A small cosmetics filler puts face cream into low, wide-mouth jars and closes them by hand. Hand closing is slow, the tightness varies, and crossed caps reach customers. The filler needs a dual-head automatic capping machine with its own cap feed table. One operator sets out the caps, watches the run and clears faults. The machine takes open jars from the filling line, puts a cap on each, tightens it to a set torque and removes faulty jars without stopping.

There is one jar: 66 mm across and 25 mm high, with a neck 62 mm across and 11 mm high, 70 g when filled. Its screw cap is 67 mm across, 13 mm high and weighs 11 g. The machine works indoors for one shift a day, about 250 days a year. Cream gets spilled, so it is wiped down daily.

We build about 30 a year, to order. It is a middle-priced machine: cost matters, but a missed or loose cap matters more. Our trade is sheet metal and general machining. We have no budget for moulds or casting patterns, and two fitters assemble each machine.

| Item | Target or limit |
|---|---|
| Output | at least 35 jars a minute, one operator |
| Closing torque | adjustable, up to 5 N m |
| Height at which jars arrive and leave | 750 mm, to match the filling line |
| Caps on the table | at least 1.5 minutes' supply |
| Floor space, doors shut and swinging parts parked | 3.0 × 1.7 m |
| Height | 2.3 m |
| Mass | 650 kg; rolls on a level floor |
| Supplies | 220 V, 50 Hz, 3 kW; air at 0.6 MPa |
| Faulty jars | missing, crossed or loose caps removed automatically |
| Safety | moving heads out of reach; no access to them until all stands still |

# The design

**Where the time goes**

At 35 jars a minute I have 1.71 s per jar. Tightening alone takes longer. Pushing a jar in 90 mm at 200 mm/s takes 0.45 s, and drawing the pusher back takes the same. Clamping takes 0.18 s, lowering the head 0.25 s, two turns at 300 rpm 0.4 s, raising 0.25 s and unclamping 0.18 s. That is 2.2 s. Two heads working on a pair have 3.43 s, so the pair fits with 1.2 s in hand.

Placing the cap has to be a separate station. A single pick-and-place arm would travel 361 mm each way between cap and jar. At a mean of 1 m/s that is 0.72 s. Four vertical strokes of 0.2 s and a 0.4 s starting turn bring it to 1.9 s, which is too slow. A five-head turret picks one cap while it places another, so one lift serves both. Its slowest chain is raise 0.2, unclamp 0.18, push the next jar in 0.4, clamp 0.18, lower 0.2 and spin 0.4, or 1.56 s. The 0.5 s index happens during the jar change. Only 0.15 s is left for valves and grips, so this station sets the output.

**Nests between the lanes**

A jar being tightened needs a hard seat and a clamp. One straight belt through all stations would be simplest, but its return run would lie at 701 mm, while a clamp 50 mm high on a deck at 660 mm reaches 710 mm. I therefore put the nests between parallel lanes, each lane's middle 78 mm from the nests. Pushers move jars across, and each new jar pushes out the one before. Between belt edge and nest plate the jar crosses 16 mm.

The cost of this is that a 66 mm jar moves its neighbour 12 mm less than the 78 mm it needs. The jar's coasting and the lane's guides must bring it to the middle. It coasts 10 mm at most, and the guide ends are square, so a jar that stops short may catch on them. That is to be tested, and if it catches, the ends need a lead-in.

On the lane that links placing to tightening, a gate pin stops the second jar of a pair in front of head 1, and a padded hold-back clamps the third. That belt stands during each push.

**Getting caps to the turret**

The wide belt is 480 mm wide with 627 mm between pulleys. Seven rows of nine caps make 63, or 1.8 minutes' supply. Caps drop 10 mm onto a narrow lane, where a counter-turning wheel breaks up any that come abreast. A sponge-tyred disc narrows the lane to 65 mm, so it grips each 67 mm cap and meters it into a four-pocket acetal wheel.

The cap lane runs at 764 mm, the level of a fully fitted cap, so one turret stroke suits both pick-up and jar. A cap landing on the neck's rim sits 11 mm higher. With 2 mm of overtravel the chuck must give 13 mm, and it has 16 mm. Raised 40 mm, the turret carries a cap 27 mm above the next neck.

The feed and cap lanes meet with 4 mm between their belts. Taking up a belt at the end pulley there would close that gap, so these two are tensioned at snub pulleys under the beam. A bent stainless plate bridges the gap and docks the table.

**Holding 5 N m from motor to jar**

A servo that gives 5 N m directly usually has a 130 mm frame, and the heads stand 120 mm apart. I use a 400 W servo, 60 mm square, on a 5:1 planetary reducer: 1.27 × 5 = 6.35 N m before losses. A slipping clutch would be cheaper, but it reports no angle, and torque with angle is how I find a crossed thread.

The rest of the chain has more in hand:

- The reducer is rated at 20 N m and the coupling at 17 N m.
- The air gripper ring holds about 15 N m: 640 N × 0.7 × 33.5 mm.
- The jar clamp holds about 12 N m: 2 × 230 N × 0.8 × 33 mm.
- The lift's rail carriage takes 45 N m.

Acetal flanks in a 90° vee centre the jar, and rubber pads between them hold it. The chuck slides on a hexagon 14 mm across flats, in hardened 420 stainless, inside a broached 303 spindle. Each spindle runs in two 6202 bearings in a 6061 housing. All seven heads share this cartridge, so the shop makes 210 alike a year. The placing heads need only start the thread, so small steppers turn them and their rings run at 0.15 MPa.

**Turning and lifting**

I take the turret's moving load as 15 kg, all at 190 mm: 0.54 kg m². Indexing 72° in 0.5 s on a smooth cam curve peaks near 28 rad/s², or 15 N m. The cam indexer is rated at 40 N m and locks mechanically at each stop. A 50 mm cylinder lifts the table with 990 N against about 150 N. Each tightening head weighs about 4.5 kg, or 44 N, and its 20 mm cylinder lifts 140 N. Pilot check valves hold these loads up if the air fails.

**One flat deck as the reference**

Everything on the main machine that must line up is fixed to a 20 mm steel deck. I treat it as a 0.9 m square plate held at its edges, with the 60 kg turret station in the middle. It sags 0.0116 × 600 × 900² / 1.54×10⁸ = 0.04 mm. A 10 mm deck would sag eight times as much. Dowels and diamond pins locate the indexer and the clamps.

The frame under it is welded 40 × 40 × 4 mm tube. The 7 mm panel holes float on M5 screws to take up weld error.

**Made without moulds**

At 30 machines a year nearly everything starts as sheet, plate, bar or stock profile. Cabinet skins are 1.5 mm steel, laser cut, bent where they wrap round the frame, and powder coated. Most brackets near the jars are bent 304 stainless, for wiping down. Lane guides are flat acetal profiles, so laser cutting finishes all but their holes. The five narrow lanes share pulleys, axles and 60 mm belt width. Motors, reducers, cylinders, indexer, gripper rings and nearly all controls are bought.

**Cables, guarding and service**

Most cables and air tubes drop through membrane grommets in the main deck. The cables go to a backplate behind the front doors, the tubes to the underside of the valve terminal on the deck. The feed table has a backplate of its own. The turret's supply runs up a column, through a hollow stay and into a slip ring with an air passage. Loops at the tightening heads follow their 50 mm stroke.

The guard is slotted aluminium profile with 5 mm polycarbonate, 8 mm on the side beside the turret. Each of the four doors has a locking switch at top and bottom. Clear tunnels cover the lanes where jars and caps pass through.

The frames are welded and coated first. The backplate goes in from above, then the deck with the indexer already hung under it. Together these weigh about 180 kg, so the two fitters need a hoist. Conveyors, spindle cartridges and turret are built on the bench and set down from above. The guard then closes round them, and the feed table docks after levelling. One knob frees the cap wheel for cleaning.

**Check against the brief**

- Output: 1.56 s of 1.71 s by calculation; to be tested. Five air moves in a row share the other 0.15 s, or 0.03 s each for valve and grip, so 35 a minute isn't shown yet. These times must be measured before release, and strokes shortened or sped up if they don't fit. Whether one operator can set out 35 caps a minute and still clear faults also needs a trial.
- Torque: the drive gives 6.35 N m before reducer losses against 5; holding jar and cap at 5 N m is to be tested. The servo drives' torque limit makes it adjustable; its accuracy at the cap has to be measured. The jar slips if pad friction falls below 0.33, so cream on its side is a risk. Whether the jar wall bears the clamp is to be tested.
- Belt height: met, 750 mm.
- Cap supply: met, 1.8 minutes.
- Floor space: met, 2.69 × 1.52 m parked. With the operator's panel swung to the front, the depth grows to about 2.0 m.
- Height: met, 2.06 m.
- Mass: estimated at 510 kg, to be weighed. About 405 kg is the main machine, or 101 kg on each of four 120 kg casters if they share it evenly, which is to be tested. On an uneven floor three casters would be overloaded. If the frame rocks on two opposite corners, each takes 405 / 2 = 203 kg, so the main machine needs 250 kg casters before release. Whether they fit the 100 mm under its corner plates and swivel clear of the feet is to be checked.
- Supplies: met. Rated outputs are 2 × 400 + 200 + 480 + 144 = 1,624 W, which leaves 1,376 W of the 3 kW for losses, and the air parts work at 0.6 MPa or less.
- Faulty jars: a sensor finds missing caps, the servos report crossed or loose ones, and a pusher throws the jar into a bin; to be tested.
- Safety: door locking is provided, to be tested. The cap tunnel is only 109 mm long, so reach through the lane openings must be checked. Before release, the cap tunnel must grow to the 120 mm that ISO 13857 asks of so low a slot. The jar openings, over 20 mm high and 65 mm wide, would need 850 mm, which the lanes don't have, so a sensing device ahead of each must tell a hand from a jar and stop the moving parts before the hand gets to them; whether they stop in time is to be tested. The reject pusher works outside the guard with 120 N and needs its own risk assessment. Before release, regulators in both its air lines, out and back, must bring it down to 0.2 MPa, or 120 × 0.2 / 0.6 = 40 N; whether it still clears a jar in time is to be tested. The model doesn't have these changes yet: it still has the 120 kg casters and the 109 mm cap tunnel, and it lacks the sensing devices at the jar openings and the regulators in the reject pusher's air lines.
- Duty: 35 × 60 × 8 × 250 = 4.2 million jars a year. Life is to be tested; I treat cylinders and seals as service parts.
- Wipe-down: the turret, valve terminal and cable entries are sealed at the deck; to be tested.
- Price: not costed; bought parts and shop hours must be priced before release.

The main trade-off is the single jar size. Guides, nests, pads, cap wheel and gripper rings all have to change for another.

design.py (build123d, millimetres) builds the pieces and their assembly, and ends with product, the parts list, where each made piece names the folder of its shop programs. Its other words: bodies: what moves as one, the first standing still; joins: how the copies of a body hold; joints: a tree, each at 0 in the pose drawn; stops: copies that meet at the end of a range; couples: gears, screws, belts and cables; springs: their two ends; cables: drawn only; order: each copy with the way it comes from, and how far; show: about six seconds of the product at work; yearly: how many are made in a year; spec: the ratings, loads, sizes and flows of such a product; drives: what moves each axis; tools: tool points with their payload. Part 1 of 7:

FILE: design.py
"""Dual-head automatic capping machine with its cap feed table.

Caps pass from the wide belt along the feed lane and the cap lane into the cap wheel. A five-head turret picks each one and starts
it on a jar from the jar lane. The link lane takes the jars on, in pairs, to two servo heads, and the outfeed lane takes them away
past the reject pusher. The origin is on the floor under the middle of the main cabinet.
"""
import math
from collections import namedtuple
from functools import cache, wraps

from build123d import *


EAST, WEST, BACK, FRONT, UP, DOWN = (Vector(v) for v in ((1, 0, 0), (-1, 0, 0), (0, 1, 0), (0, -1, 0), (0, 0, 1), (0, 0, -1)))
SIDES = (-1, 1)
PITCH = {3: 0.5, 4: 0.7, 5: 0.8, 6: 1, 8: 1.25, 10: 1.5, 12: 1.75, 16: 2}
CLEARANCE = {3: 3.4, 4: 4.5, 5: 5.5, 6: 6.6, 8: 9, 10: 11}
CAP_HEAD = {3: 5.5, 4: 7, 5: 8.5, 6: 10, 8: 13, 10: 16}  # ISO 4762
BUTTON_HEAD = {3: 5.7, 4: 7.6, 5: 9.5, 6: 10.5, 8: 14}  # ISO 7380
COUNTERBORE = {4: 8, 5: 10, 6: 11, 8: 15, 10: 18}
KEY = {3: 2.5, 4: 3, 5: 4, 6: 5, 8: 6, 10: 8}
LEAD_IN, SLIP = 0.5, 0.04  # chamfer on turned edges; play of a spigot, taken off the shaft
EDGE_BREAK = 0.3  # ground at 45 degrees on the open cut edges of decks and large sheets
TIGHT, SEAT_K5 = 0.02, 0.01  # interference of a pin or a bearing's outer ring, and of its inner ring

ALU, STEEL, SHEET, INOX, POM = "aluminium 6061-T6", "mild steel S235", "steel DC01", "stainless steel 304", "acetal (POM)"
PROFILE, SHAFT = "aluminium 6063-T6", "steel C45"
GREY, CREAM, RED, BLUE = "#cfcfca paint", "#e2dfd2 paint", "#ee1c24 paint", "#1fa9d8 paint"
YELLOW, GREEN, BLACK, DARK = "#f5dc28 plastic", "#1ff08f plastic", "black plastic", "#3a3a3c paint"

# The work: a low cream jar and its screw cap. Guides, nests, pads, cap wheel and gripper rings are made for this one size
JAR_D, JAR_H, NECK_D, NECK_H, CAP_D, CAP_H = 66, 25, 62, 11, 67, 13

# The line
DECK_Z, BELT_Z = 660, 750
CAP_Z = BELT_Z + JAR_H - NECK_H  # a waiting cap is level with a fitted one
NEST_Y, LANE_OFFSET, CAP_Y = -120, 78, 310
TURRET_X, TURRET_R, STATIONS = 238, 190, 5
INDEX = 360 / STATIONS
PLACE_X = TURRET_X - TURRET_R * math.cos(math.radians(INDEX))
TURRET_Y = NEST_Y + TURRET_R * math.sin(math.radians(INDEX))
PICK_Y = 2 * TURRET_Y - NEST_Y
BRIDGE_X, HEAD_PITCH = -238, 120
HEAD_X = (BRIDGE_X + HEAD_PITCH / 2, BRIDGE_X - HEAD_PITCH / 2)


# Cabinets. In its own frame each has its doors toward -y
Cabinet = namedtuple("Cabinet", "length width top rail deck wrap face_screws side_screws")
MAIN = Cabinet(1000, 900, 640, 40, 20, 40, (-237, 0, 237), (-385, -127, 127, 385))
FEED = Cabinet(590, 550, 590, 20, 15, 32, (), (-222, 0, 222))
FEED_AT = (1410, 510)
TUBE, TUBE_WALL, TUBE_R, SKIN = 40, 4, 8, 1.5  # frame
SKIRT_Z, SILL_Z, CORNER, GUSSET, GUSSET_HOLE = 100, 112, 140, 90, 36
PLATE_T = SILL_Z - SKIRT_Z
FOOT_D, CASTER_IN, FLOOR_T = 70, 75, 2  # a caster swivels clear of a raised foot
WELD_PLAY, PANEL_HOLE = 1.5, 7  # room at each side of a welded frame, and the holes that float on its M5 screws
DOOR_LIP, DOOR_STUD, FEED_DOOR_STUD = 14, (13, 470), (-223, 478)
HATCH_AT, HATCH_L, HATCH_W, HATCH_RIM, HATCH_T = (1396, 370), 172, 100, 16, 2  # in the feed deck
DOOR_DEPTH, DOOR_GAP, PIVOT_IN, PIVOT_DEPTH, DOOR_SWING = 25, 1.6, 25, 15, 115
LATCH_W, LATCH_H, LATCH_Z, MAIN_LATCH_X, FEED_LATCH_X, STOP_T = 24, 92, 375, 37, 210, 5
WINDOW_W, WINDOW_H, VENT_Y, VENT_Z, WINDOW_Z = 108, 114, 279, 460, 480
INLET_Y, INLET_Z, ISOLATOR_AT = 68, 203, (-300, 500)
LOUVRE_L, LOUVRE_W, LOUVRE_PITCH, LOUVRE_Z = 82, 10, (113, 25), 272
PLUG_SPOT_Y, PLUG_SPOT_Z, FEED_INLET, FEED_GLAND, DOOR_PLUG = 200, 537, (-201, 175), (-137, 175), (-195, 505)
MAIN_BOARD_Y, FEED_BOARD_Y, BOARD_T = -200, 80, 3  # backplates


def post_at(cab):
    return cab.length / 2 - SKIN - TUBE / 2, cab.width / 2 - SKIN - TUBE / 2


def inner(cab):
    """Half the room between the posts."""
    return tuple(v - TUBE / 2 for v in post_at(cab))


def rail_levels(cab):
    return SILL_Z + TUBE / 2, cab.top - cab.rail / 2


def post_levels(cab):
    return SILL_Z + TUBE / 2, (SILL_Z + cab.top) / 2, cab.top - TUBE / 2


def door_span(cab):
    return SILL_Z + TUBE + DOOR_GAP, cab.top - cab.rail - DOOR_GAP


def pivot_x(cab):
    return inner(cab)[0] - 3.5 - PIVOT_IN


def deck_screws(cab):
    return grid(*(2 * (v - GUSSET_HOLE) for v in inner(cab)))


# Conveyors. In a lane's frame x runs along it, y = 0 is its middle and z = 0 the top of its belt
BELT_T, PULLEY_D, CROWN, IDLER_BORE, PULLEY_BEARING_W, AXLE_D, JOURNAL = 2, 45, 0.3, 25, 8, 15, 11
AXIS_Z = -BELT_T - PULLEY_D / 2
BEAM_H, BEAM_SIDE, BEAM_SKIN, RAIL_T, BED_T = 40, 8, 4, 12, 2
CHEEK_T, CHEEK_H, PLATE_THICK = 8, 44, 10
PULLEY_SEAT, JOURNAL_D = 28 - TIGHT, 12 + SEAT_K5  # N7 and k5, for a 6001 bearing
SLIDING_SEAT = 28 + TIGHT  # G7: at a drive pulley's stub the outer ring stands still, and its plate slides on by hand
FIXED_SCREWS, FIXED_GAP, FIXED_L = (40, 60), 28, 70
SLOT_SCREWS, TAKE_UP, SLOT_L = (55, 75), 30, 101
SLOT_GAP, SLOT_X, SLOT_RUN, SLOT_W = FIXED_GAP + TAKE_UP / 2, sum(SLOT_SCREWS) / 2, SLOT_SCREWS[1] - SLOT_SCREWS[0] + TAKE_UP, 6
JACK_X, JACK_L, JACK_Z, JACK_SCREWS = SLOT_L + TAKE_UP / 2, 12, -28, 7
STOP_HOLE, STOP_FACE = 62, 76
DRIVE_W, DRIVE_TOP, DRIVE_BOTTOM, DRIVE_Z, SNUB_X, DRIVE_SCREWS = 124, -16, -150, -117, 32, (50, -34)
SNUB_Z = AXIS_Z - PULLEY_D - BELT_T
SNUB_TRAVEL, SNUB_JACK = 12, 20  # the two snub pulleys take up 40 of belt
BUFFER_D, BUFFER_H = 16, 15
MOTOR_SQUARE, MOTOR_HOLES, MOTOR_PILOT = 60, 49.5, 36  # four M5 on a circle of 70
GUIDE_T, GUIDE_TOP, GUIDE_BOTTOM, GUIDE_SCREW_Z, EYE_Z = 5, 8, -14, -9, 12
BRACKET_T, SHELF_T, LEG_W, LEG_REACH, LEG_HOLE, LEG_SCREW_Z = 4, 3, 38, 40, 26, -28
LEG_CRANK = 31  # the outfeed's leg under the bridge is screwed on beside the jack
STAND_D, STAND_OFF, STAND_TOP, STAND_SCREWS, STAND_FLAT, STAND_FOOT_D, STAND_FOOT_H = 28, 10, -15, (-22, -35), -60, 38, 5
WIDE_STEP, LEDGE = 10, 3  # caps step down from the wide belt, over a ledge, onto the feed lane
CLEARER_X, CLEARER_D, CLEARER_Z, CLEARER_SHELF, CLEARER_T, CLEARER_SCREWS, CLEARER_HOLES, CLEARER_LOCK = 1134, 44, 8.5, 5, 2, (1100, 1116), 17, 19.5
DISC_D, DISC_CORE, DISC_H, DISC_SHELF = 92, 76, 14, -16
DISC_Y = 30 + DISC_D / 2  # its tyre narrows the lane to 65, under a jar's or a cap's diameter
TRANSFER_X, TRANSFER_W, TRANSFER_NECK, DOCK_X, JACK_BOLT = 26.5, 28, 19, 20, 35
NEMA17, NEMA17_HOLES, NEMA17_PILOT, NEMA23, NEMA23_HOLES, NEMA23_PILOT, STEPPER_L = 42, 31, 22, 57, 47.14, 38.1, 60
GALLOWS_W, GALLOWS_H, GALLOWS_T, GALLOWS_SCREWS = 18, 100, 5, 18
REJECT_X, GATE_X, HOLD_X, SPEED_BOX_X, CONTROL_POST_X = -678, HEAD_X[0] - JAR_D / 2 - 3, HEAD_X[0] + JAR_D, -825, -628
BIN_X, BIN_W, BIN_DEEP, BIN_REACH = REJECT_X + 18, 198, 150, 248

# start, end: the pulleys; under: the underslung drive, or None for a motor at the start; motor: its side;
# jack: the end that is taken up, or None where the snub pulleys alone do that
Lane = namedtuple("Lane", "name start end line top belt under motor jack legs")
LANES_END, DISC_X = 822, 582
JAR_LANE = Lane("jar lane", PLACE_X - JAR_D / 2 - STOP_FACE, LANES_END, NEST_Y - LANE_OFFSET, BELT_Z, 60, DISC_X, 1, "end", ((275, -1), (395, -1), (395, 1)))
LINK_LANE = Lane("link lane", HEAD_X[1] - JAR_D / 2 - STOP_FACE, LANES_END, NEST_Y + LANE_OFFSET, BELT_Z, 60, None, 1, "end", ((-50, -1), (-50, 1), (450, -1), (450, 1)))
OUTFEED = Lane("outfeed lane", -905, -88, NEST_Y - LANE_OFFSET, BELT_Z, 60, None, -1, "end", ((-410, -1), (-410, 1), (BRIDGE_X, -1)))
CAP_LANE = Lane("cap lane", 306, 800, CAP_Y, CAP_Z, 60, DISC_X, 1, None, ((400, -1), (400, 1), (456, -1)))
FEED_LANE = Lane("feed lane", CAP_LANE.end + 2 * TRANSFER_X, 1712, CAP_Y, CAP_Z, 60, 1062, -1, None, ((1185, -1), (1620, -1)))
WIDE_LANE = Lane("wide belt", -1005, -378, 1402, CAP_Z + WIDE_STEP, 480, None, -1, "start", tuple((x, s) for x in (-482, -590, -755) for s in SIDES))

# x0 to x1 along the lane; gaps: where its top is cut down, to the level of ledge; eyes: ears for sensors
Guide = namedtuple("Guide", "lane sides x0 x1 screws gaps eyes ledge", defaults=((), (), -0.5))
DISC_GAP, PUSH_GAP = (DISC_X - 31, DISC_X + 31), (PLACE_X - 38, PLACE_X + 38)
GUIDES = {
    "Jar near guide": Guide(JAR_LANE, (-1,), PUSH_GAP[1], 830, (235, 350, 480, 680), (DISC_GAP,), (PUSH_GAP[1] + 24,)),
    "Jar far guide": Guide(JAR_LANE, (1,), PUSH_GAP[1], 830, (235, 350, 480, 680)),
    "Link near guide": Guide(LINK_LANE, (-1,), -140, 830, (-115, 90, 280, 490, 680), (PUSH_GAP,)),
    "Link far guide": Guide(LINK_LANE, (1,), HOLD_X + 24, 830, (-45, 90, 280, 490, 680), (), (HOLD_X + 42,)),
    "Outfeed near guide": Guide(OUTFEED, (-1,), REJECT_X + 42, -95, (-615, -510, -325, -225)),
    "Outfeed far guide": Guide(OUTFEED, (1,), REJECT_X + 42, HEAD_X[0] - 38, (-615, -510, -365, BRIDGE_X), ((HEAD_X[1] - 38, HEAD_X[1] + 38),)),  # steers each jar clear of head 2
    "Outfeed end guide": Guide(OUTFEED, SIDES, -868, REJECT_X - 42, (-775, -735)),
    "Cap near guide": Guide(CAP_LANE, (-1,), 294, 815, (395, 448, 580, 670)),
    "Cap far guide": Guide(CAP_LANE, (1,), 294, 815, (395, 448, 670), (DISC_GAP,), (316, 755)),
    "Feed near guide": Guide(FEED_LANE, (-1,), 838, 1720, (985, 1145, 1280, 1585)),
    "Feed far guide": Guide(FEED_LANE, (1,), 838, 1635, (985, *CLEARER_SCREWS, 1280, 1585), ((CLEARER_X, 1635),), (), LEDGE),
    "Wide guide": Guide(WIDE_LANE, SIDES, -968, -384, (-875, -770, -665, -560, -465)),
}

# Clear tunnels keep hands that follow the work through the guard from the heads; they share the guides' screws
Tunnel = namedtuple("Tunnel", "x0 x1 height screws")
TUNNELS = {JAR_LANE: Tunnel(262, 489, JAR_H + 3, (350, 480)), CAP_LANE: Tunnel(380, 489, CAP_H + 3, (395, 448)), OUTFEED: Tunnel(-630, -496, JAR_H + CAP_H + 2, (-615, -510))}
TUNNEL_T = 3


def half_beam(lane):
    return lane.belt / 2 + 5


def slotted(lane, end):
    return lane.jack == end or (end == "start" and not lane.under)


def lane_ends(lane):
    """Each end's name, its pulley and the way from there into the lane."""
    return ("start", lane.start, 1), ("end", lane.end, -1)


def beam_span(lane):
    return [x + way * (SLOT_GAP if slotted(lane, end) else FIXED_GAP) for end, x, way in lane_ends(lane)]


def cheek_screws(lane, end, x, way):
    return [(x + way * d, AXIS_Z) for d in (SLOT_SCREWS if slotted(lane, end) else FIXED_SCREWS)]


def jack_screws(x, way):
    return [(x + way * (JACK_X + JACK_L / 2), JACK_Z + s * JACK_SCREWS) for s in SIDES]


def pair(x, pitch, z=LEG_SCREW_Z):
    return [(x + s * pitch / 2, z) for s in SIDES]


def leg_screws(lane, x):
    return [(x, z) for z in STAND_SCREWS] if lane in (FEED_LANE, WIDE_LANE) else pair(x - LEG_CRANK * (x == BRIDGE_X), LEG_W / 2)


def bed_screws():
    return [(x, AXIS_Z) for x in (-850, -690, -520)]


FITTINGS = {  # the screws of what else hangs on a beam, by lane and side
    (OUTFEED, -1): pair(REJECT_X, 48), (OUTFEED, 1): pair(BIN_X, 120), (LINK_LANE, 1): pair(GATE_X, 20) + pair(HOLD_X, 24),
    (WIDE_LANE, 1): pair(SPEED_BOX_X, 24) + pair(CONTROL_POST_X, 34) + bed_screws(),
}


def beam_holes(lane, side):
    """The M5 and the M4 holes in one side of a lane, as (x, z)."""
    m5 = [p for end in lane_ends(lane) for p in cheek_screws(lane, *end)] + FITTINGS.get((lane, side), [])
    m5 += [p for x, s in lane.legs if s == side for p in leg_screws(lane, x)]
    m5 += pair(lane.under, 2 * DRIVE_SCREWS[0], DRIVE_SCREWS[1]) if lane.under else []
    m4 = [p for end, x, way in lane_ends(lane) if end == lane.jack for p in jack_screws(x, way)]
    return m5, m4 + [(x, GUIDE_SCREW_Z) for g in GUIDES.values() if g.lane is lane and side in g.sides for x in g.screws]


# Air cylinders with two guide rods; m: their screws; bolts: the pattern in the end plate
Guided = namedtuple("Guided", "bore stroke width height length pitch guide m bolts")
PUSHER = Guided(16, 80, 64, 30, 113, 46, 10, 4, (24, 16))
TWIN = Guided(16, 90, 64, 30, 123, 46, 10, 4, (24, 16))
NOSE_GAP, NOSE_T, PUSHER_HOLES = 6, 10, (26, 72)
NOSE = NOSE_GAP + NOSE_T

# Spindle cartridge and chuck
HOUSING_D, HOUSING_H, HOUSING_PILOT, HOUSING_PCD, CARRIER_T = 56, 50, 40, 47, 12
LOW_BEARING, HIGH_BEARING, BEARING_W = 8, 39, 11
NOSE_D, NOSE_Z, SPINDLE_TOP, SPINDLE_END, THREAD_TOP, THREAD_L, END_FLOAT = 25, -30, 96, 12, 58, 9, 0.1
STEM_D, STEM_PLAY, STEM_TOP, SPRING_TOP, AIR_D, PLUG_L = 8, 0.06, 13, 54, 3, 6
FLOAT = 16  # a cap that lands on the neck's rim asks 13
HEX, HEX_PLAY, HEX_BORE, HEX_BLANK, HEX_TOP = 14, 0.14, 14.5, 15.8, -14  # the greased sliding hexagon: 8 MPa at 5 N m
DOG_Z, DOG_D, DOG_L, DOG_TIP, DOG_SLOT_W, DOG_SLOT_FLOOR = -20, 4, 1.6, 5.6, 5, 5.3
CHUCK_D, FLANGE_T, CHUCK_PILOT, RING_H, RING_SCREW_R, GRIP = 78, 6, 20, 28, 27, 7
CHUCK_Z = NOSE_Z - FLOAT - FLANGE_T
STEM_SEAL_Z, STEM_GROOVE_D, STEM_GROOVE_W = 10, 5.6, 2  # for an O-ring 5.5 x 1.5, squeezed by a fifth
RELIEF = [(HEX_BORE, HEX_TOP + FLOAT + 2.5), (16.6, HEX_TOP + FLOAT + 1), (16.6, HEX_TOP + 3), (HEX_BORE, HEX_TOP + 2)]  # room for the broach and the hexagon's corners
OVER = 2  # lifts and jaws go on so far after they touch, so that spring and air press, not the end stop
SEAT_Z = BELT_Z + JAR_H - NECK_H + CAP_H - GRIP - CHUCK_Z + RING_H  # the carrier's top when the chuck touches a tight cap
UNION_Z, UNION_D, UNION_H, UNION_PORT, UNION_STAY, UNION_BUFFER_H, UNION_TAB = 70, 32, 22, 24, 23, 8, 4
# m, screw: the clamp screws; x, seat: where their heads lie; bore: the motor's shaft
Coupling = namedtuple("Coupling", "d length hub bore m screw x seat")
LONG_COUPLING, SHORT_COUPLING, COUPLING_Z = Coupling(40, 55, 18, 13.98, 5, 16, 13, 6), Coupling(25, 30, 11, 7.98, 3, 10, 8.7, 3.5), 82

# Tightening heads, about the middle of the bridge
LIFT_Y, BACK_Y, BACK_T, BACK_W, MOUNT_Z, MOUNT_T = -87, -36, 12, 40, 140, 10  # from the spindle's axis
REDUCER_L, SERVO_L, REDUCER_PILOT, RATIO = 68, 110, 50, 5
LIFT_BORE, LIFT_STROKE, LIFT_SQUARE, LIFT_L, LIFT_BOLTS = 20, 50, 36, 87, 22  # ISO 21287
SLIDE_H, SLIDE_L, SLIDE_PITCH, CARRIAGE_Z, CARRIAGE_HOLES = 16, 100, 40, 74, (25, 20)  # profile rail of size 15, behind the cover
HANGER_W, HANGER_T, HANGER_SCREWS = 164, 10, (15, 45)
HANGER_Y = NEST_Y + BACK_Y - BACK_T / 2 - SLIDE_H  # the face that carries the rails
HEAD_RISE = LIFT_STROKE - OVER
BRIDGE_Z = SEAT_Z + HEAD_RISE + NOSE + LIFT_L
BRIDGE_W, BRIDGE_FRONT, BRIDGE_BACK, BRIDGE_T, COVER_H = 176, -330, -165, 10, 100
POST_D, POST_Y, POST_PITCH, POST_BOTTOM, FOOT_PCD = 25, -290, 100, 620, 53

# Nests and pushers
GRIPPER_L, GRIPPER_W, GRIPPER_H, FINGER_TOP, JAW_STROKE = 114, 56, 50, 58, 20
JAW_OPEN = JAW_STROKE - OVER
JAW_X, JAW_T, JAW_W, JAW_H, JAW_FOOT, JAW_SCREW = 41, 5, 58, 45, 25, (27, 8)
JAW_PAD_W, JAW_PAD_H, JAW_SQUEEZE, FLANK_SCREW = 20, 10, 0.5, 23
VEE_APEX = JAR_D / 2 / math.cos(math.radians(45))  # the flanks of a jaw make a vee of 90 degrees
NEST_L, NEST_W, NEST_T, PILLAR_Y, GRIPPER_SCREW = 56, 64, 6, 21, (48, 21)
PAD_Z, PAD_H, PAD_T, PAD_W, PAD_VEE, PAD_SCREW, COMB_T = BELT_Z + 2, 12, 8, 38, 30, 12, 8
JAR_PUSHER_Y, TWIN_PUSHER_Z, PLATFORM_T, GATE_STROKE, GATE_L, GATE_Z = -263, 830, 10, 40, 72, 8
HOLD_STROKE, HOLD_W, HOLD_L, HOLD_H, HOLD_BACK, HOLD_NOSE, HOLD_PAD_T = 10, 42, 56, 17, 17, 8, 5
TWIN_PUSHER_Y = NEST_Y + math.ceil(JAR_D / 2 / math.cos(math.radians(PAD_VEE))) + PAD_T + COMB_T + NOSE + TWIN.stroke
TWIN_POST_Y = 118
CHECK_X, CHECK_Y, CHECK_TOP, REGULATOR_AT, LEVEL_AT = -453, -245, 830, (-222, -354), (336, -399)
VALVES_AT, VALVES_L, VALVES_W, VALVES_H, VALVES_SLOT, GASKET_T, GASKET_FITTED = (2, -278), 217, 55, 84, (160, 28, 10), 2, 1.6

# Turret; z from the floor, table raised
TURRET_LIFT, INDEXER_BOLTS, INDEXER_TOP = 40, (120, 150), DECK_Z + 4
BASE_D, BASE_T, ROD_D, ROD_R, ROD_SOCKET, CROWN_Z, CROWN_T = 104, 22, 16, 40, 6, 963, 16
TABLE_Z = SEAT_Z - OVER + TURRET_LIFT
HUB_D, HUB_H, HUB_SCREW_R, LOBE_R, WAIST_R, EYE_R, EYE_D = 116, 40, 44, 48, 128, 108, 50
SPACER_D, SPACER_WALL, SPACER_L, SPACER_R, MOTOR_DISC_D, MOTOR_DISC_T = 12, 2.5, 94, 39, 94, 6
RAM_D, RAM_L, RAM_ROD, RAM_PILOT, RAM_SCREW_R, MOTOR_SPACER_L = 64, 166, 20, 34, 25, 115
ON_TABLE = {"Turret manifold": (-112, 46), "Turret distributor": (-68, 46), "Turret regulator": (85, 20)}  # x on the tool plate, and y of the two screws
MANIFOLD_H, DISTRIBUTOR_H, TABLE_FOOT = 55, 24, 6
INDEXER_H, MAGNET_H, ENCODER_H, ENCODER_SCREW = 140, 6, 26, 28
DOWEL_D, DOWEL_L, HUB_DOWEL_R, INDEXER_DOWEL_Y = 6, 16, 50, 80
DIAMOND_D, DIAMOND_H, DIAMOND_LAND, DIAMOND_ANGLE, DIAMOND_SHANK, DIAMOND_SHANK_L = 5.95, 8.5, 1, 70, 4, 6  # a shouldered diamond pin
STAY_Z, STAY_D, THIN_WALL, STATOR_D = 1228, 16, 2, 36

# Cap wheel, and the column with its top arm
POCKET_R, WHEEL_R, WHEEL_T, DEAD_R, DEAD_T, DEAD_POST_R = CAP_Y - PICK_Y, 100, 3, 120, 10, 92
POCKET_STAND_AT, POCKET_STAND_TURN, POCKET_EYE = (268, 404), 10, (-72, 0, 148)
FENCE_R, FENCE_T, FENCE_ARC, FENCE_SCREWS = 103, 3, (-120, -25), (-112, -75, -38)
COLUMN_AT, COLUMN_D, COLUMN_WALL, SOCKET_H, COLLAR_H = (-90, 232), 65, 5, 100, 50
ARM_Z, ARM_L, ARM_W, ARM_H, ARM_WALL, ARM_FLOOR, LID_T = 1535, 405, 76, 48, 8, 6, 5
STAY_WAY = Vector(TURRET_X - COLUMN_AT[0], TURRET_Y - COLUMN_AT[1])
STAY_L = round(STAY_WAY.length - COLUMN_D / 2 + COLUMN_WALL - 12)


def pusher_holes(y=0, c=PUSHER):
    """Through the body of a pusher whose front face is at y and which lies behind it."""
    return [(u, y + v + c.length / 2) for u, v, _ in grid(*PUSHER_HOLES)]


def lid_screws():
    return [(x, s * (ARM_W - ARM_WALL) / 2) for x in (40, ARM_L - 40) for s in SIDES]


# Guard
GUARD_X, GUARD_Y, GUARD_TOP, BAR, PANE_T = 475, 425, 1650, 40, 5
BAR_TOP = GUARD_TOP - PANE_T
BAR_LOW = BAR_TOP - BAR
SLOT_DEPTH, CORE = 12, 16
HINGE_Z, HINGE_H, HINGE_SCREWS, HINGE_T, LEAF = (741, 1130, 1520), 60, 36, 6, 20
HANDLE_X, HANDLE_Z, HANDLE_PITCH, GUARD_SWING = 45, 1135, 112, 175
CLIP_Z, CLIP_Y, CLIP_W, CLIP_T, CLIP_LEGS, CLIP_HOLES = (824, 1161, 1516), 170, 20, 4, (30, 40), (15, 31)
ROOF_SCREWS, SWITCH_X, STRIKE_Z, DOOR_Z = (230, 198), 33, (DECK_Z + 14, BAR_LOW - 14), (DECK_Z + 4, BAR_LOW - 4)
DOOR_EDGE, STILE_W, STILE_WEB, STILE_LIP, STILE_DEPTH = 4, 8.5, 2.5, 1.5, 28
RIGHT_PANE_T, NOTCH_W, NOTCH_Z, OPENING_W, BELT_GAP = 8, 92, 12, 72, 4  # the right pane is the one beside the turret
LANE_SILL_L, LANE_SILL_H, LANE_SILL_T, LANE_SILL_SLOT, LANE_SILL_SCREWS, LANE_SILL_Z = 132, 37, 12, (52, 12), (38, 56), 20
SIDE_LANES = {-1: (OUTFEED,), 1: (JAR_LANE, LINK_LANE, CAP_LANE)}  # those that pass each side pane
HINGE_X, SWITCH_Y = GUARD_X - BAR / 2, GUARD_Y + BAR / 2 - PANE_T - 10

# Pendant and control box
SWIVEL_AT, SEAT_PLATE, SEAT_T, SEAT_SCREWS, SWIVEL_BOLTS = (430, -380), 130, 10, (40, 90), 34
BOOM_Z, BOOM_REACH, BOOM_W, BOOM_H, BOOM_WALL, SOCKET, SOCKET_WALL = 1730, 412, 45, 50, 4, 40, 6
SOCKET_PLAY = 0.5  # room in the arm's joints for tube as extruded
LAMP_X, RISER_H, LAMP_D, TIER_H = 133, 45, 68, 39
Case = namedtuple("Case", "width depth height")
PENDANT, CONTROL_BOX = Case(280, 123, 230), Case(210, 90, 165)
PENDANT_Z, CONTROL_Z, CONTROL_OUT = 1273, 1151, 35
CASE_T, CASE_R, CASE_LIP, CASE_END = 2, 5, 22, 4
POST_BORE = POST_D - 2 * THIN_WALL
SCREEN_CUT, SCREEN_Z, BUTTON_Z, BUTTON_PITCH, GRIP_PITCH, GRIP_Z = (192, 138), -88, -192, 62, 96, -125
BOOM_X = (SOCKET + 5, BOOM_REACH - 75)  # the level tube's ends, from the swivel
DROP_Z = (PENDANT_Z + 50, BOOM_Z - 65)  # the upright tube's ends


# Controls on the backplates, as name: (each x on the plate, width, height, depth)
RAIL_Z, RAIL_L, FEED_RAIL_L, DUCT_Z = 490, 820, 300, 395
ON_RAIL = {
    "Breaker": ((375,), 36, 85, 72), "Contactor": ((280, 328), 45, 85, 90), "Safety relay": ((228,), 45, 99, 114), "Power supply": ((160,), 86, 125, 128),
    "Controller": ((0,), 190, 100, 85), "Output module": ((-111,), 30, 100, 85), "Terminal row": ((-260,), 260, 80, 65),
}
ON_FEED_RAIL = {"Breaker": -115, "Contactor": -62, "Feed power supply": 5, "Feed terminal row": 90}
ON_PLATE = {"Servo drive": ((-300, -220), 45, 170, 165), "Inverter": ((240,), 70, 140, 130), "Stepper driver": ((60, 100, 140), 34, 118, 76), "Mains filter": ((320,), 56, 110, 45)}
EARTH_STUD, FEED_EARTH_STUD, FEED_RAIL_Z = (-425, 432), (190, 330), 410
LOCK_WASHER_T, EARTH_NUT_H, LUG_T, LUG_L, LUG_D, TAG_L = 1, 4.7, 1, 18, 5, 32
DRIVE_ROW_Z, BOARD_AT, BOARD_L, BOARD_W, STANDOFF = 270, (-85, 290), 110, 70, 10

# The air service unit hangs outside on the main cabinet's back, as (x, z)
AIR_SET_AT, AIR_SET_HOLES, AIR_BUSHES, AIR_BUSH_D = (320, 300), [(s * 50, 52, 0) for s in SIDES], [(95, 20), (-95, 20), (-30, 100)], 16

# Grommets in the main deck, and in the feed deck (in the machine's x and y)
GROMMET_D, GROMMET_WAYS = 25, (7, 7)  # seven ways on a circle, and one in the middle
GROMMETS = {
    "head 2": (-345, -346), "head 1": (-133, -352), "front": (221, -376), "jar sensor": (271, -317), "twin": (-155, 148), "pendant": (440, -300),
    "outfeed": (-440, MAIN_BOARD_Y - 16), "jar pusher": (240, JAR_LANE.line), "jar lane": (440, MAIN_BOARD_Y - 16), "nests": (-130, LINK_LANE.line), "placing nest": (120, LINK_LANE.line),
    "link lane": (400, LINK_LANE.line), "cap lane": (432, 300), "cap wheel": (110, 385), "nest 2": (-250, LINK_LANE.line), "gate": (-140, 85),
}
FEED_GROMMET = (1260, 420)
DECK_EARTH, FEED_DECK_EARTH = (-400, -270), (1400, 660)  # under the decks


def rail_screws(length, z=RAIL_Z):
    return [(x, z) for x in about(0, length / 2 - 8)]


def ear_holes(x, height):
    return [(x, z) for z in about(DRIVE_ROW_Z, height / 2 + 6)]


# ---- Features ----
PIECES = {}  # each piece's line in product["pieces"]
FEATURES = []  # the holes and turned profiles of the piece that is being built, for its cam.py


def listed(**entry):
    """Enters the piece that a make_ function gives, under that function's name."""
    def enter(make):
        folder = make.__name__.removeprefix("make_")
        PIECES[folder.replace("_", " ").capitalize()] = entry if "bought" in entry else {"folder": folder, **entry}
        return wraps(make)(cache(make))
    return enter


def made(material, finish, **words):
    return listed(material=material, finish=finish, **words)


def bought(name, finish, grams, **words):
    return listed(bought=name, finish=finish, grams=grams, **words)


def threads(m, points, way, length, male=False, pitch=None):
    return [{"male": male, "d": m, "pitch": pitch or PITCH[m], "from": list(p), "to": list(Vector(p) + way * length)} for p in points]


def polar(r, angle, z=0):
    return r * math.cos(math.radians(angle)), r * math.sin(math.radians(angle)), z


def circle(r, count, start=0, z=0):
    return [polar(r, start + k * 360 / count, z) for k in range(count)]


def grid(dx, dy, z=0):
    """Four points, dx by dy apart, about the z axis."""
    return [(i * dx / 2, j * dy / 2, z) for i in SIDES for j in SIDES]


def hexagon(across):
    return [p[:2] for p in circle(across / math.sqrt(3), 6)]


def about(middle, *offsets):
    return [middle + s * v for v in offsets for s in SIDES]


def aim(at, z_dir, x_dir=None):
    """The place at a point with its z axis along z_dir."""
    return Plane(origin=at, z_dir=z_dir, x_dir=x_dir or (BACK if abs(z_dir.X) > 0.9 else EAST - z_dir * z_dir.X)).location


def block(x, y, z, mode=Mode.ADD):
    """A box over three spans; a single number is a size about the middle."""
    spans = [sorted(s) if isinstance(s, tuple) else (-s / 2, s / 2) for s in (x, y, z)]
    with Locations(tuple(low for low, _ in spans)):
        Box(*(high - low for low, high in spans), align=Align.MIN, mode=mode)


def rods(d, points, way, length, mode=Mode.ADD):
    with Locations(*(aim(p, way) for p in points)):
        Cylinder(d / 2, length, align=(Align.CENTER, Align.CENTER, Align.MIN), mode=mode)


def rod(d, z0, z1, mode=Mode.ADD):
    rods(d, [(0, 0, z0)], UP, z1 - z0, mode)


def slab(width, height, radius, z0, z1, at=(0, 0), mode=Mode.ADD):
    """A rounded rectangle, extruded along z."""
    with BuildSketch(Plane.XY.offset(z0)) as outline:
        with Locations(at):
            RectangleRounded(width, height, radius)
    extrude(outline.sketch, z1 - z0, mode=mode)


def prism(sides, across, z0, z1, mode=Mode.ADD):
    with BuildSketch(Plane.XY.offset(z0)) as outline:
        RegularPolygon(across / 2, sides, major_radius=False)
    extrude(outline.sketch, z1 - z0, mode=mode)


def outline(points, plane=Plane.XY):
    """A face through points (u, v), or (u, v, radius) for a rounded corner."""
    with BuildSketch(plane) as face:
        area = sum(a[0] * b[1] - a[1] * b[0] for a, b in zip(points, points[1:] + points[:1]))
        Polygon(*(p[:2] for p in (points if area > 0 else points[::-1])), align=None)
        for u, v, radius in (p for p in points if len(p) == 3 and p[2]):
            fillet(face.vertices().sort_by_distance((u, v))[0], radius)
    return face.sketch


def turned(steps, edge=LEAD_IN):
    """Revolves a profile of (diameter, z) about z, with a chamfer on each outside corner and on the mouths of its bore."""
    corners = [Vector(d / 2, z) for d, z in steps]
    turn = sum(a.cross(b).Z for a, b in zip(corners, corners[1:] + corners[:1]))
    points = []
    for before, here, after in zip(corners[-1:] + corners, corners, corners[1:] + corners[:1]):
        back, on = before - here, after - here
        sharp = here.X > 0 and on.cross(back).Z * turn > 0 and abs(back.normalized().dot(on.normalized())) < 0.1
        hidden = (on - back).Y * turn < 0 and min(z for _, z in steps) < here.Y < max(z for _, z in steps)
        size = min(edge, back.length / 3, on.length / 3)
        points += [here + back.normalized() * size, here + on.normalized() * size] if sharp and edge and not hidden else [here]
    FEATURES.append({"profile": [(p.X, p.Y) for p in points]})
    revolve(outline([(p.X, p.Y) for p in points], Plane.XZ), Axis.Z)


def folded(path, t, r, span, plane=Plane.YZ):
    """Bent sheet: path is one face of it, the metal lies to its left, r is the inside radius; extruded over span along the plane's normal."""
    points = [Vector(*p) for p in path]
    ways = [(b - a).normalized() for a, b in zip(points, points[1:])]
    near, far = [], []
    for p, a, b in zip(points, ways[:1] + ways, ways + ways[-1:]):
        q, turn = p + UP.cross(a + b) * (t / (1 + a.dot(b))), a.cross(b).Z
        near.append((p.X, p.Y, 0 if abs(turn) < 1e-6 else r + t * (turn > 0)))
        far.append((q.X, q.Y, 0 if abs(turn) < 1e-6 else r + t * (turn < 0)))
    low, high = span if isinstance(span, tuple) else (-span / 2, span / 2)
    extrude(outline(near + far[::-1], plane.offset(low)), high - low, dir=plane.z_dir)


def pointed(d, points, way, depth):
    """Blind holes that end in the drill's point."""
    rods(d, points, way, depth, Mode.SUBTRACT)
    with Locations(*(aim(Vector(p) + way * depth, way) for p in points)):
        Cone(d / 2, 0, 0.3 * d, align=(Align.CENTER, Align.CENTER, Align.MIN), mode=Mode.SUBTRACT)


def note(points, way, **hole):
    FEATURES.extend({"at": tuple(Vector(p)), "way": tuple(way), **hole} for p in points)


def drill(d, points, way, depth):
    """Holes through a wall of that depth."""
    rods(d, points, way, depth, Mode.SUBTRACT)
    note(points, way, d=d, depth=depth, through=True)


def clear(m, points, way, depth):
    drill(CLEARANCE[m], points, way, depth)


def tap(m, points, way, depth, blind=False, pitch=None):
    """Tapped holes; a blind one is drilled three pitches deeper than its thread."""
    pitch = pitch or PITCH[m]
    core = round(m - pitch + 0.01, 1)
    rods(m, points, way, depth, Mode.SUBTRACT)
    if blind:
        pointed(core, points, way, depth + 3 * pitch)
    note(points, way, d=core, depth=depth + 3 * pitch * blind, through=not blind, tap=m, pitch=pitch, tap_depth=depth)


def seat(d, points, way, depth, through=False, fit=True):
    """Flat-bottomed bores; those that fit something have a lead-in."""
    rods(d, points, way, depth, Mode.SUBTRACT)
    if fit:
        with Locations(*(aim(p, way) for p in points)):
            Cone(d / 2 + 0.3, d / 2, 0.3, align=(Align.CENTER, Align.CENTER, Align.MIN), mode=Mode.SUBTRACT)
    note(points, way, d=d, depth=depth, through=through, flat=True, fit=fit)


def counterbore(m, points, way, depth, sunk=None):
    clear(m, points, way, depth)
    seat(COUNTERBORE[m], points, way, sunk or m + 0.5, fit=False)


def countersink(m, points, way, depth):
    """For ISO 10642 heads."""
    rods(CLEARANCE[m], points, way, depth, Mode.SUBTRACT)
    with Locations(*(aim(p, way) for p in points)):
        Cone(1.12 * m, 0, 1.12 * m, align=(Align.CENTER, Align.CENTER, Align.MIN), mode=Mode.SUBTRACT)
    note(points, way, d=CLEARANCE[m], depth=depth, through=True, sink=2.24 * m)


def ream(d, points, way, depth, blind=False):
    if blind:
        pointed(d, points, way, depth)
    else:
        rods(d, points, way, depth, Mode.SUBTRACT)
    note(points, way, d=d, depth=depth, through=not blind, ream=True)


def hollow(d, points, way, depth):
    """Holes in a bought part."""
    rods(d, points, way, depth, Mode.SUBTRACT)


# ---- Standard parts ----
FASTENERS = {"Screw": "ISO4762", "Button screw": "ISO7380", "Countersunk screw": "ISO10642", "Set screw": "ISO4026", "Bolt": "ISO4017"}  # those on what turns or shakes get thread lock


@cache
def make_screw(m, length):
    with BuildPart() as screw:
        rod(CAP_HEAD[m], 0, m)
        rod(m, -length, 0)
        prism(6, KEY[m], 0.45 * m, m, Mode.SUBTRACT)
    return screw.part


@cache
def make_button_screw(m, length):
    r, high = BUTTON_HEAD[m] / 2, 0.55 * m
    with BuildPart() as screw:
        with BuildSketch(Plane.XZ):
            with BuildLine():
                Polyline((0.42 * r, high), (0, high), (0, -length), (m / 2, -length), (m / 2, 0), (r, 0), (r, 0.15 * high))
                RadiusArc((0.42 * r, high), (r, 0.15 * high), 1.3 * r)
            make_face()
        revolve(axis=Axis.Z)
        prism(6, 0.6 * m, 0.3 * high, high, Mode.SUBTRACT)
    return screw.part


@cache
def make_countersunk_screw(m, length):
    with BuildPart() as screw:
        turned([(0, 0), (2.24 * m, 0), (m, -0.62 * m), (m, -length), (0, -length)], 0)
        prism(6, 0.6 * m, -0.4 * m, 0, Mode.SUBTRACT)
    return screw.part


@cache
def make_set_screw(m, length):
    with BuildPart() as screw:
        turned([(0, 0), (m, 0), (m, 0.6 - length), (m - 1.2, -length), (0, -length)], 0)
        prism(6, m / 2, -0.39 * length, 0, Mode.SUBTRACT)
    return screw.part


@cache
def make_bolt(m, length):
    with BuildPart() as bolt:
        prism(6, CAP_HEAD[m], 0, 0.7 * m)
        rod(m, -length, 0)
    return bolt.part


def nut(m, across, high):
    with BuildPart() as ring:
        prism(6, across, 0, high)
        turned_off = [(m / 2, 0), (across / 2, 0), (0.6 * across, 0.07 * across), (0.6 * across, high - 0.07 * across), (across / 2, high), (m / 2, high)]
        revolve(outline(turned_off, Plane.XZ), Axis.Z, mode=Mode.INTERSECT)
    return ring.part


def ring(bore, outside, width):
    with BuildPart() as tube:
        rod(outside, 0, width)
        rod(bore, 0, width, Mode.SUBTRACT)
    return tube.part


@listed(bought=f"ISO2338 {DOWEL_D}x{DOWEL_L}")
def make_dowel():
    with BuildPart() as pin:
        turned([(0, 0), (DOWEL_D + TIGHT, 0), (DOWEL_D + TIGHT, DOWEL_L), (0, DOWEL_L)], 0.6)
    return pin.part


@bought(f"diamond locating pin, hardened steel, shank {DIAMOND_SHANK} x {DIAMOND_SHANK_L}, head {DIAMOND_D} x {DIAMOND_H}", "steel", 2)
def make_diamond_pin():
    """Its two lands clock a piece about a dowel or a spigot. Along x it lets their distance stray: by 0.21 in a bought part's socket, by 0.12 in a reamed hole."""
    r, shank, tip = DIAMOND_D / 2, DIAMOND_SHANK + TIGHT, -DIAMOND_SHANK_L
    waist = DIAMOND_LAND / 2 + r * math.tan(math.radians(DIAMOND_ANGLE / 2))
    with BuildPart() as pin:
        rod(shank, tip, 0)
        rod(DIAMOND_D, 0, DIAMOND_H)
        rims = pin.edges().filter_by(GeomType.CIRCLE).sort_by(Axis.Z)
        chamfer([rims[0], rims[-1]], LEAD_IN)
        for s in SIDES:
            relief = [(s * waist, 0), (s * DIAMOND_LAND / 2, r), (s * DOWEL_D, r), (s * DOWEL_D, -r), (s * DIAMOND_LAND / 2, -r)]
            extrude(outline(relief), DIAMOND_H, mode=Mode.SUBTRACT)
    return pin.part


def pin_holes(pairs, way, depth, blind=False):
    """For a dowel and a diamond pin at each pair of points."""
    for d, points in zip((DOWEL_D, DIAMOND_SHANK), zip(*pairs)):
        ream(d, points, way, depth, blind)


def dowel_sockets(points, way):
    """In a bought part."""
    hollow(DOWEL_D + 2 * TIGHT, points, way, DOWEL_L / 2 + 1)


def buffer(d, high, m, stud, socket):
    """Rubber between two plates: a tapped socket below, a stud on top."""
    with BuildPart() as bobbin:
        turned([(m, 0), (d, 0), (d, high), (m, high), (m, high + stud), (0, high + stud), (0, socket), (m, socket)], 0)
    return bobbin.part


@bought("panel nut M22x1", BLACK, 3, threads=threads(22, [(0, 0, 0)], UP, 6, pitch=1))
def make_panel_nut():
    return nut(22, 27, 6)


@bought("gland lock nut M20x1.5", BLACK, 3, threads=threads(20, [(0, 0, 0)], UP, 6, pitch=1.5))
def make_gland_nut():
    return nut(20, 26, 6)


@bought("spare cable gland M20x1.5 with its blind insert", "light grey plastic", 12, threads=threads(20, [(0, 0, 0)], DOWN, 11, True, 1.5))
def make_gland():
    with BuildPart() as gland:
        turned([(0, 0), (12, 0), (12, -11), (20, -11), (20, 0), (24, 0), (24, 14), (17, 20), (12, 20), (12, 18), (0, 18)], 0)
        prism(6, 24, 0, 4)
    return gland.part


@bought("star knob M4x12", BLACK, 9, threads=threads(4, [(0, 0, 0)], DOWN, 12, True))
def make_guide_knob():
    return knob(4, 12, 26)


def knob(m, length, d):
    with BuildPart() as star:
        turned([(0, -length), (m, -length), (m, 0), (0.5 * d, 0), (0.5 * d, 0.3 * d), (d, 0.4 * d), (d, 0.65 * d), (0.7 * d, 0.75 * d), (0, 0.75 * d)], 0)
        hollow(0.3 * d, circle(0.57 * d, 6), UP, d)
    return star.part


# ---- Cabinets ----
def frame_tube(length, high, plane):
    with BuildSketch(plane) as section:
        RectangleRounded(TUBE, high, TUBE_R)
        RectangleRounded(TUBE - 2 * TUBE_WALL, high - 2 * TUBE_WALL, TUBE_R - TUBE_WALL, mode=Mode.SUBTRACT)
    extrude(section.sketch, length)


def frame_post(cab):
    with BuildPart() as post:
        frame_tube(cab.top - SILL_Z, TUBE, Plane.XY)
        tap(5, [(0, -TUBE / 2, z - SILL_Z) for z in post_levels(cab)], BACK, TUBE_WALL)
    return post.part


def long_rail(cab, high):
    """Under and over the door opening; the pivots screw into its upper face."""
    half = inner(cab)[0]
    with BuildPart() as rail:
        frame_tube(2 * half, high, Plane.YZ.offset(-half))
        if cab.face_screws:
            tap(5, [(x, -TUBE / 2, 0) for x in cab.face_screws], BACK, TUBE_WALL)
        tap(6, [(s * pivot_x(cab), PIVOT_DEPTH - SKIN - TUBE / 2, high / 2) for s in SIDES], DOWN, TUBE_WALL)
    return rail.part


def short_rail(cab, high, board_y):
    half = inner(cab)[1]
    with BuildPart() as rail:
        frame_tube(2 * half, high, Plane.YZ.offset(-half))
        tap(5, [(x, -TUBE / 2, 0) for x in cab.side_screws], BACK, TUBE_WALL)
        tap(5, [(s * (board_y + 22), TUBE / 2, 0) for s in SIDES], FRONT, TUBE_WALL)
    return rail.part


@made(STEEL, GREY)
def make_main_post():
    return frame_post(MAIN)


@made(STEEL, GREY)
def make_main_long_rail():
    return long_rail(MAIN, TUBE)


@made(STEEL, GREY)
def make_main_short_rail():
    return short_rail(MAIN, TUBE, MAIN_BOARD_Y)


@made(STEEL, GREY)
def make_feed_post():
    return frame_post(FEED)


@made(STEEL, GREY)
def make_feed_long_rail():
    return long_rail(FEED, TUBE)


@made(STEEL, GREY)
def make_feed_long_top_rail():
    return long_rail(FEED, FEED.rail)


@made(STEEL, GREY)
def make_feed_short_rail():
    return short_rail(FEED, TUBE, FEED_BOARD_Y)


@made(STEEL, GREY)
def make_feed_short_top_rail():
    return short_rail(FEED, FEED.rail, FEED_BOARD_Y)


@made(STEEL, GREY)
def make_corner_plate():
    """Under a post, which stands on its origin; takes the foot and the caster."""
    edge, far = TUBE / 2, TUBE / 2 - CORNER
    with BuildPart() as plate:
        extrude(outline([(edge, edge, TUBE_R), (far, edge), (far, -CASTER_IN), (-CASTER_IN, far), (edge, far)]), PLATE_T)
        tap(16, [(0, 0, PLATE_T)], DOWN, PLATE_T)
        tap(12, [(-CASTER_IN, -CASTER_IN, PLATE_T)], DOWN, PLATE_T)
    return plate.part


@made(STEEL, GREY)
def make_gusset():
    with BuildPart() as gusset:
        extrude(outline([(0, -10), (-10, 0), (-GUSSET, 0), (-GUSSET, -10), (-10, -GUSSET), (0, -GUSSET)]), PLATE_T)
        tap(8, [(-GUSSET_HOLE, -GUSSET_HOLE, PLATE_T)], DOWN, PLATE_T)
    return gusset.part


def floor(cab):
    x, y = inner(cab)
    with BuildPart() as sheet:
        slab(2 * x - 2, 2 * y - 2, 3, 0, FLOOR_T)
        drill(20, grid(*(2 * (v - CASTER_IN) for v in post_at(cab))), UP, FLOOR_T)
    return sheet.part


@made(SHEET, GREY)
def make_main_floor():
    return floor(MAIN)


@made(SHEET, GREY)
def make_feed_floor():
    return floor(FEED)


@made(STEEL, GREY)
def make_main_door_stop():
    with BuildPart() as bar:
        block(44, MAIN.top - MAIN.rail - SILL_Z - TUBE, (0, STOP_T))
        tap(5, [(-13, 0, STOP_T)], DOWN, STOP_T)
    return bar.part


@made(STEEL, GREY)
def make_feed_door_stop():
    with BuildPart() as bar:
        block(24, FEED.top - FEED.rail - SILL_Z - TUBE, (0, STOP_T))
    return bar.part


def skirt_notch(half, plane):
    """The lower edge rises between the corner plates."""
    end = half - CORNER
    extrude(outline([(-end, SKIRT_Z), (end, SKIRT_Z), (end - 8, SILL_Z), (8 - end, SILL_Z)], plane), SKIN, both=True, mode=Mode.SUBTRACT)


def surround(cab, opening):
    """A face of the cabinet that wraps round two posts; y = 0 is its outside."""
    half = cab.length / 2 + WELD_PLAY
    with BuildPart() as sheet:
        folded([(-half, cab.wrap), (-half, 0), (half, 0), (half, cab.wrap)], SKIN, TUBE_R, (SKIRT_Z, cab.top), Plane.XY)
        skirt_notch(cab.length / 2, Plane.XZ)
        if opening:
            block(2 * inner(cab)[0] - 3, (0, SKIN), (SILL_Z + TUBE, cab.top - cab.rail), Mode.SUBTRACT)
        holes = [(s * post_at(cab)[0], 0, z) for s in SIDES for z in post_levels(cab)]
        drill(PANEL_HOLE, holes + [(x, 0, z) for x in cab.face_screws for z in rail_levels(cab)], BACK, SKIN)
    return sheet.part


@made(SHEET, GREY)
def make_main_surround():
    return surround(MAIN, True)


@made(SHEET, GREY)
def make_main_back():
    with BuildPart() as sheet:
        add(surround(MAIN, False))
        for d, spots in ((5.4, AIR_SET_HOLES), (AIR_BUSH_D, AIR_BUSHES)):  # for clinch nuts and bushes
            drill(d, [(-x, 0, z) for x, z, _ in spread(AIR_SET_AT, spots)], BACK, SKIN)
    return sheet.part


@made(SHEET, GREY)
def make_feed_surround():
    return surround(FEED, True)


@made(SHEET, GREY)
def make_feed_back():
    return surround(FEED, False)


def side_panel(cab):
    """The blank of a side panel: x along the cabinet's side, y up, its outside at z = SKIN."""
    block(cab.width - 2 * cab.wrap - 2, (SKIRT_Z, cab.top), (0, SKIN))
    skirt_notch(cab.width / 2, Plane.XY)
    drill(PANEL_HOLE, [(x, z, 0) for x in cab.side_screws for z in rail_levels(cab)], UP, SKIN)


@made(SHEET, GREY)
def make_main_right_panel():
    with BuildPart() as panel:
        side_panel(MAIN)
        for s in SIDES:
            slab(WINDOW_W, WINDOW_H, 1, 0, SKIN, (s * VENT_Y, VENT_Z), Mode.SUBTRACT)
        drill(20.4, [(s * INLET_Y, INLET_Z, 0) for s in SIDES], UP, SKIN)
    return panel.part


@made(SHEET, GREY)
def make_main_left_panel():
    with BuildPart() as panel:
        side_panel(MAIN)
        drill(22.4, [(-ISOLATOR_AT[0], ISOLATOR_AT[1], 0)], UP, SKIN)
    return panel.part

@made(SHEET, GREY)
def make_feed_louvre_panel():
    with BuildPart() as panel:
        side_panel(FEED)
        slab(WINDOW_W, WINDOW_H, 1, 0, SKIN, (0, WINDOW_Z), Mode.SUBTRACT)
        with BuildSketch():
            with Locations((0, LOUVRE_Z)), GridLocations(*LOUVRE_PITCH, 4, 5):
                SlotOverall(LOUVRE_L, LOUVRE_W)
        extrude(amount=SKIN, mode=Mode.SUBTRACT)
        drill(22.4, [(s * PLUG_SPOT_Y, PLUG_SPOT_Z, 0) for s in SIDES] + [(-FEED_INLET[0], FEED_INLET[1], 0)], UP, SKIN)
        drill(20.4, [(-FEED_GLAND[0], FEED_GLAND[1], 0)], UP, SKIN)
    return panel.part


@made(SHEET, GREY)
def make_feed_plain_panel():
    with BuildPart() as panel:
        side_panel(FEED)
    return panel.part


@made("acrylic", "#d9780f plastic")
def make_feed_window():
    with BuildPart() as pane:
        slab(WINDOW_W + 24, WINDOW_H + 24, 5, 0, 3)
    return pane.part


def door(cab, x0, x1, pivot, latch=None):
    """A tray whose outside is y = 0. The main cabinet's left door has a lip behind the right one, so that the key locks both."""
    z0, z1 = door_span(cab)
    bend, lip = 2 * SKIN, DOOR_DEPTH - SKIN
    left = [(x0, lip - 0.5 if cab is MAIN and latch else DOOR_DEPTH)]
    right = [(x1, DOOR_DEPTH)] if latch else [(x1, lip), (x1 + DOOR_LIP, lip)]
    with BuildPart() as tray:
        folded([*left, (x0, 0), (x1, 0), *right], SKIN, SKIN, (z0 + bend + 1, z1 - bend - 1), Plane.XY)
        folded([(DOOR_DEPTH, z1), (0, z1), (0, z0), (DOOR_DEPTH, z0)], SKIN, SKIN, (x0 + bend + 1, x1 - bend - 1))
        drill(8.3, [(pivot, PIVOT_DEPTH, z) for z in (z0, z1 - SKIN)], UP, SKIN)
        if latch:
            block((latch - LATCH_W / 2, latch + LATCH_W / 2), (0, SKIN), (LATCH_Z - LATCH_H / 2, LATCH_Z + LATCH_H / 2), Mode.SUBTRACT)
        if cab is FEED:
            drill(22.4, [(DOOR_PLUG[0], 0, DOOR_PLUG[1])], BACK, SKIN)
            clear(5, [(FEED_DOOR_STUD[0], 0, FEED_DOOR_STUD[1])], BACK, SKIN)
        else:
            drill(5, [(x1 if latch else x0, *DOOR_STUD)], WEST if latch else EAST, SKIN)  # for the earth stud
    return tray.part


@made(SHEET, GREY)
def make_main_left_door():
    return door(MAIN, -pivot_x(MAIN) - PIVOT_IN, -DOOR_GAP, -pivot_x(MAIN))


@made(SHEET, GREY)
def make_main_right_door():
    return door(MAIN, DOOR_GAP, pivot_x(MAIN) + PIVOT_IN, pivot_x(MAIN), MAIN_LATCH_X)


@made(SHEET, GREY)
def make_feed_door():
    return door(FEED, -pivot_x(FEED) - PIVOT_IN, pivot_x(FEED) + PIVOT_IN, -pivot_x(FEED), FEED_LATCH_X)


@bought("shoulder screw DIN 923 M6x4", "zinc steel", 7, threads=threads(6, [(0, 0, -4)], DOWN, 9, True))
def make_door_pivot():
    with BuildPart() as screw:
        turned([(0, 3.1), (13, 3.1), (13, 0), (8, 0), (8, -4), (6, -4), (6, -13), (0, -13)], 0.3)
        block(14, 1.6, (1.5, 3.1), Mode.SUBTRACT)
    return screw.part


@listed(bought="STUD M5x12")
def make_door_stud():
    with BuildPart() as stud:
        rod(5, 0, 12)
    return stud.part


@listed(bought="NYLON M8")
def make_door_washer():
    return ring(8.4, 16, DOOR_GAP)


def snap_in(width, height, depth):
    """The body of a fitting that snaps into a cut-out in the cabinet's skin, whose outside is z = 0."""
    block(width - 0.2, height - 0.2, (-depth, 0))
    for s in SIDES:
        barb = [(s * (height / 2 - 0.1), -SKIN), (s * (height / 2 + 0.5), -SKIN), (s * (height / 2 - 0.1), -SKIN - 5)]
        extrude(outline(barb, Plane.YZ), width / 4, both=True)


LATCH = "flush cabinet latch with double-bit key, quarter turn against a friction ring"


@bought(LATCH, BLACK, 90)
def make_latch_case():
    with BuildPart() as case:
        slab(LATCH_W + 6, LATCH_H + 8, 3, 0, 2.5)
        snap_in(LATCH_W, LATCH_H, DOOR_DEPTH + STOP_T)
        slab(14, 58, 3, -8, 2.5, (0, -12), Mode.SUBTRACT)
        hollow(12.2, [(0, 30, 2.5)], DOWN, 40)
        hollow(16.2, [(0, 30, 2.5)], DOWN, 4)
        for start in (-10, 170):
            room = [(x, y + 30) for x, y, _ in [(0, 0, 0)] + [polar(10, start + 110 * k / 4) for k in range(5)]]
            extrude(outline(room, Plane.XY.offset(-20.5)), 5, mode=Mode.SUBTRACT)
    return case.part


LATCH_BACK = -DOOR_DEPTH - STOP_T - 0.6  # the cam clears the welded keeper


@bought(LATCH, "chrome", 30, threads=threads(5, [(0, 0, LATCH_BACK - 2.5)], UP, 12))
def make_latch_spindle():
    with BuildPart() as spindle:
        turned([(0, 2.5), (16, 2.5), (16, -1.4), (12, -1.4), (12, LATCH_BACK), (0, LATCH_BACK)], 0.3)
        block(8, 8, (LATCH_BACK - 2.5, LATCH_BACK))
        for turn in (0, 180):  # stop lugs
            extrude(outline([(0, 0), polar(9, turn - 10)[:2], polar(9, turn + 10)[:2]], Plane.XY.offset(-20)), 4)
        block(2, 12, (0, 2.5), Mode.SUBTRACT)
        hollow(5, [(0, 0, LATCH_BACK - 2.5)], UP, 12)
    return spindle.part


@bought("latch cam 40 long, square 8", "zinc steel", 18)
def make_latch_cam():
    with BuildPart() as cam:
        slab(48, 18, 8, LATCH_BACK - 3, LATCH_BACK, (15, 0))
        block(8.1, 8.1, (LATCH_BACK - 3, LATCH_BACK), Mode.SUBTRACT)
    return cam.part


@bought("door magnet 40 N, 14 across, stud M5", "zinc steel", 25, threads=threads(5, [(0, 0, 0)], DOWN, 6, True))
def make_door_magnet():
    with BuildPart() as magnet:
        turned([(0, -6), (5, -6), (5, 0), (14, 0), (14, DOOR_DEPTH - SKIN), (0, DOOR_DEPTH - SKIN)])
    return magnet.part


@bought("slotted blanking plug M22x1", "chrome", 45, threads=threads(22, [(0, 0, 0)], DOWN, 16, True, 1))
def make_blanking_plug():
    with BuildPart() as plug:
        turned([(0, -16), (22, -16), (22, 0), (27, 0), (24, 3), (14, 3), (14, 1), (0, 1)], 0)
        block(2, 9, (-6, 1), Mode.SUBTRACT)
    return plug.part


@bought("levelling foot M16x100, pad 70", BLACK, 330, threads=threads(16, [(0, 0, 32)], UP, 98, True))
def make_foot():
    with BuildPart() as foot:
        turned([(0, 0), (FOOT_D, 0), (FOOT_D, 12), (FOOT_D - 14, 22), (24, 28), (16, 32), (16, 130), (0, 130)], 1)
    return foot.part


@listed(bought="ISO4032 M16")
def make_foot_nut():
    return nut(16, 24, 14.8)


CASTER = "swivel caster 75, stem M12, 120 kg"


@bought(CASTER, DARK, 320, threads=threads(12, [(0, 0, 0)], UP, 14, True))
def make_caster_fork():
    with BuildPart() as fork:
        rod(12, 0, 14)
        prism(6, 22, -5, 0)
        rod(52, -16, -5)
        extrude(outline([(-22, -14), (24, -14), (34, -64, 8), (10, -64, 8)], Plane.XZ), 19, both=True)
        block(100, 32, (-70, -17), Mode.SUBTRACT)
        rods(10, [(22, -19, -55)], BACK, 38)
    return fork.part


@bought(CASTER, "black rubber", 180)
def make_caster_wheel():
    with BuildPart() as wheel:
        rods(75, [(22, -15, -55)], BACK, 30)
        fillet(wheel.edges().filter_by(GeomType.CIRCLE), 5)
        hollow(10.1, [(22, -15, -55)], BACK, 30)
    return wheel.part


def vent(depth):
    slab(WINDOW_W + 4, WINDOW_H + 4, 2, 0, 2)
    snap_in(WINDOW_W, WINDOW_H, depth)
    with Locations((0, 0, -depth / 2)), GridLocations(1, 9, 1, 11):
        Box(WINDOW_W - 14, 3, depth + 8, mode=Mode.SUBTRACT)


@bought("filter fan 24 V 3 W 40 m3/h, snap-in", "#c4c4bf plastic", 260)
def make_filter_fan():
    with BuildPart() as fan:
        vent(45)
    return fan.part


@bought("outlet filter, snap-in", "#c4c4bf plastic", 90)
def make_outlet_filter():
    with BuildPart() as grille:
        vent(16)
    return grille.part
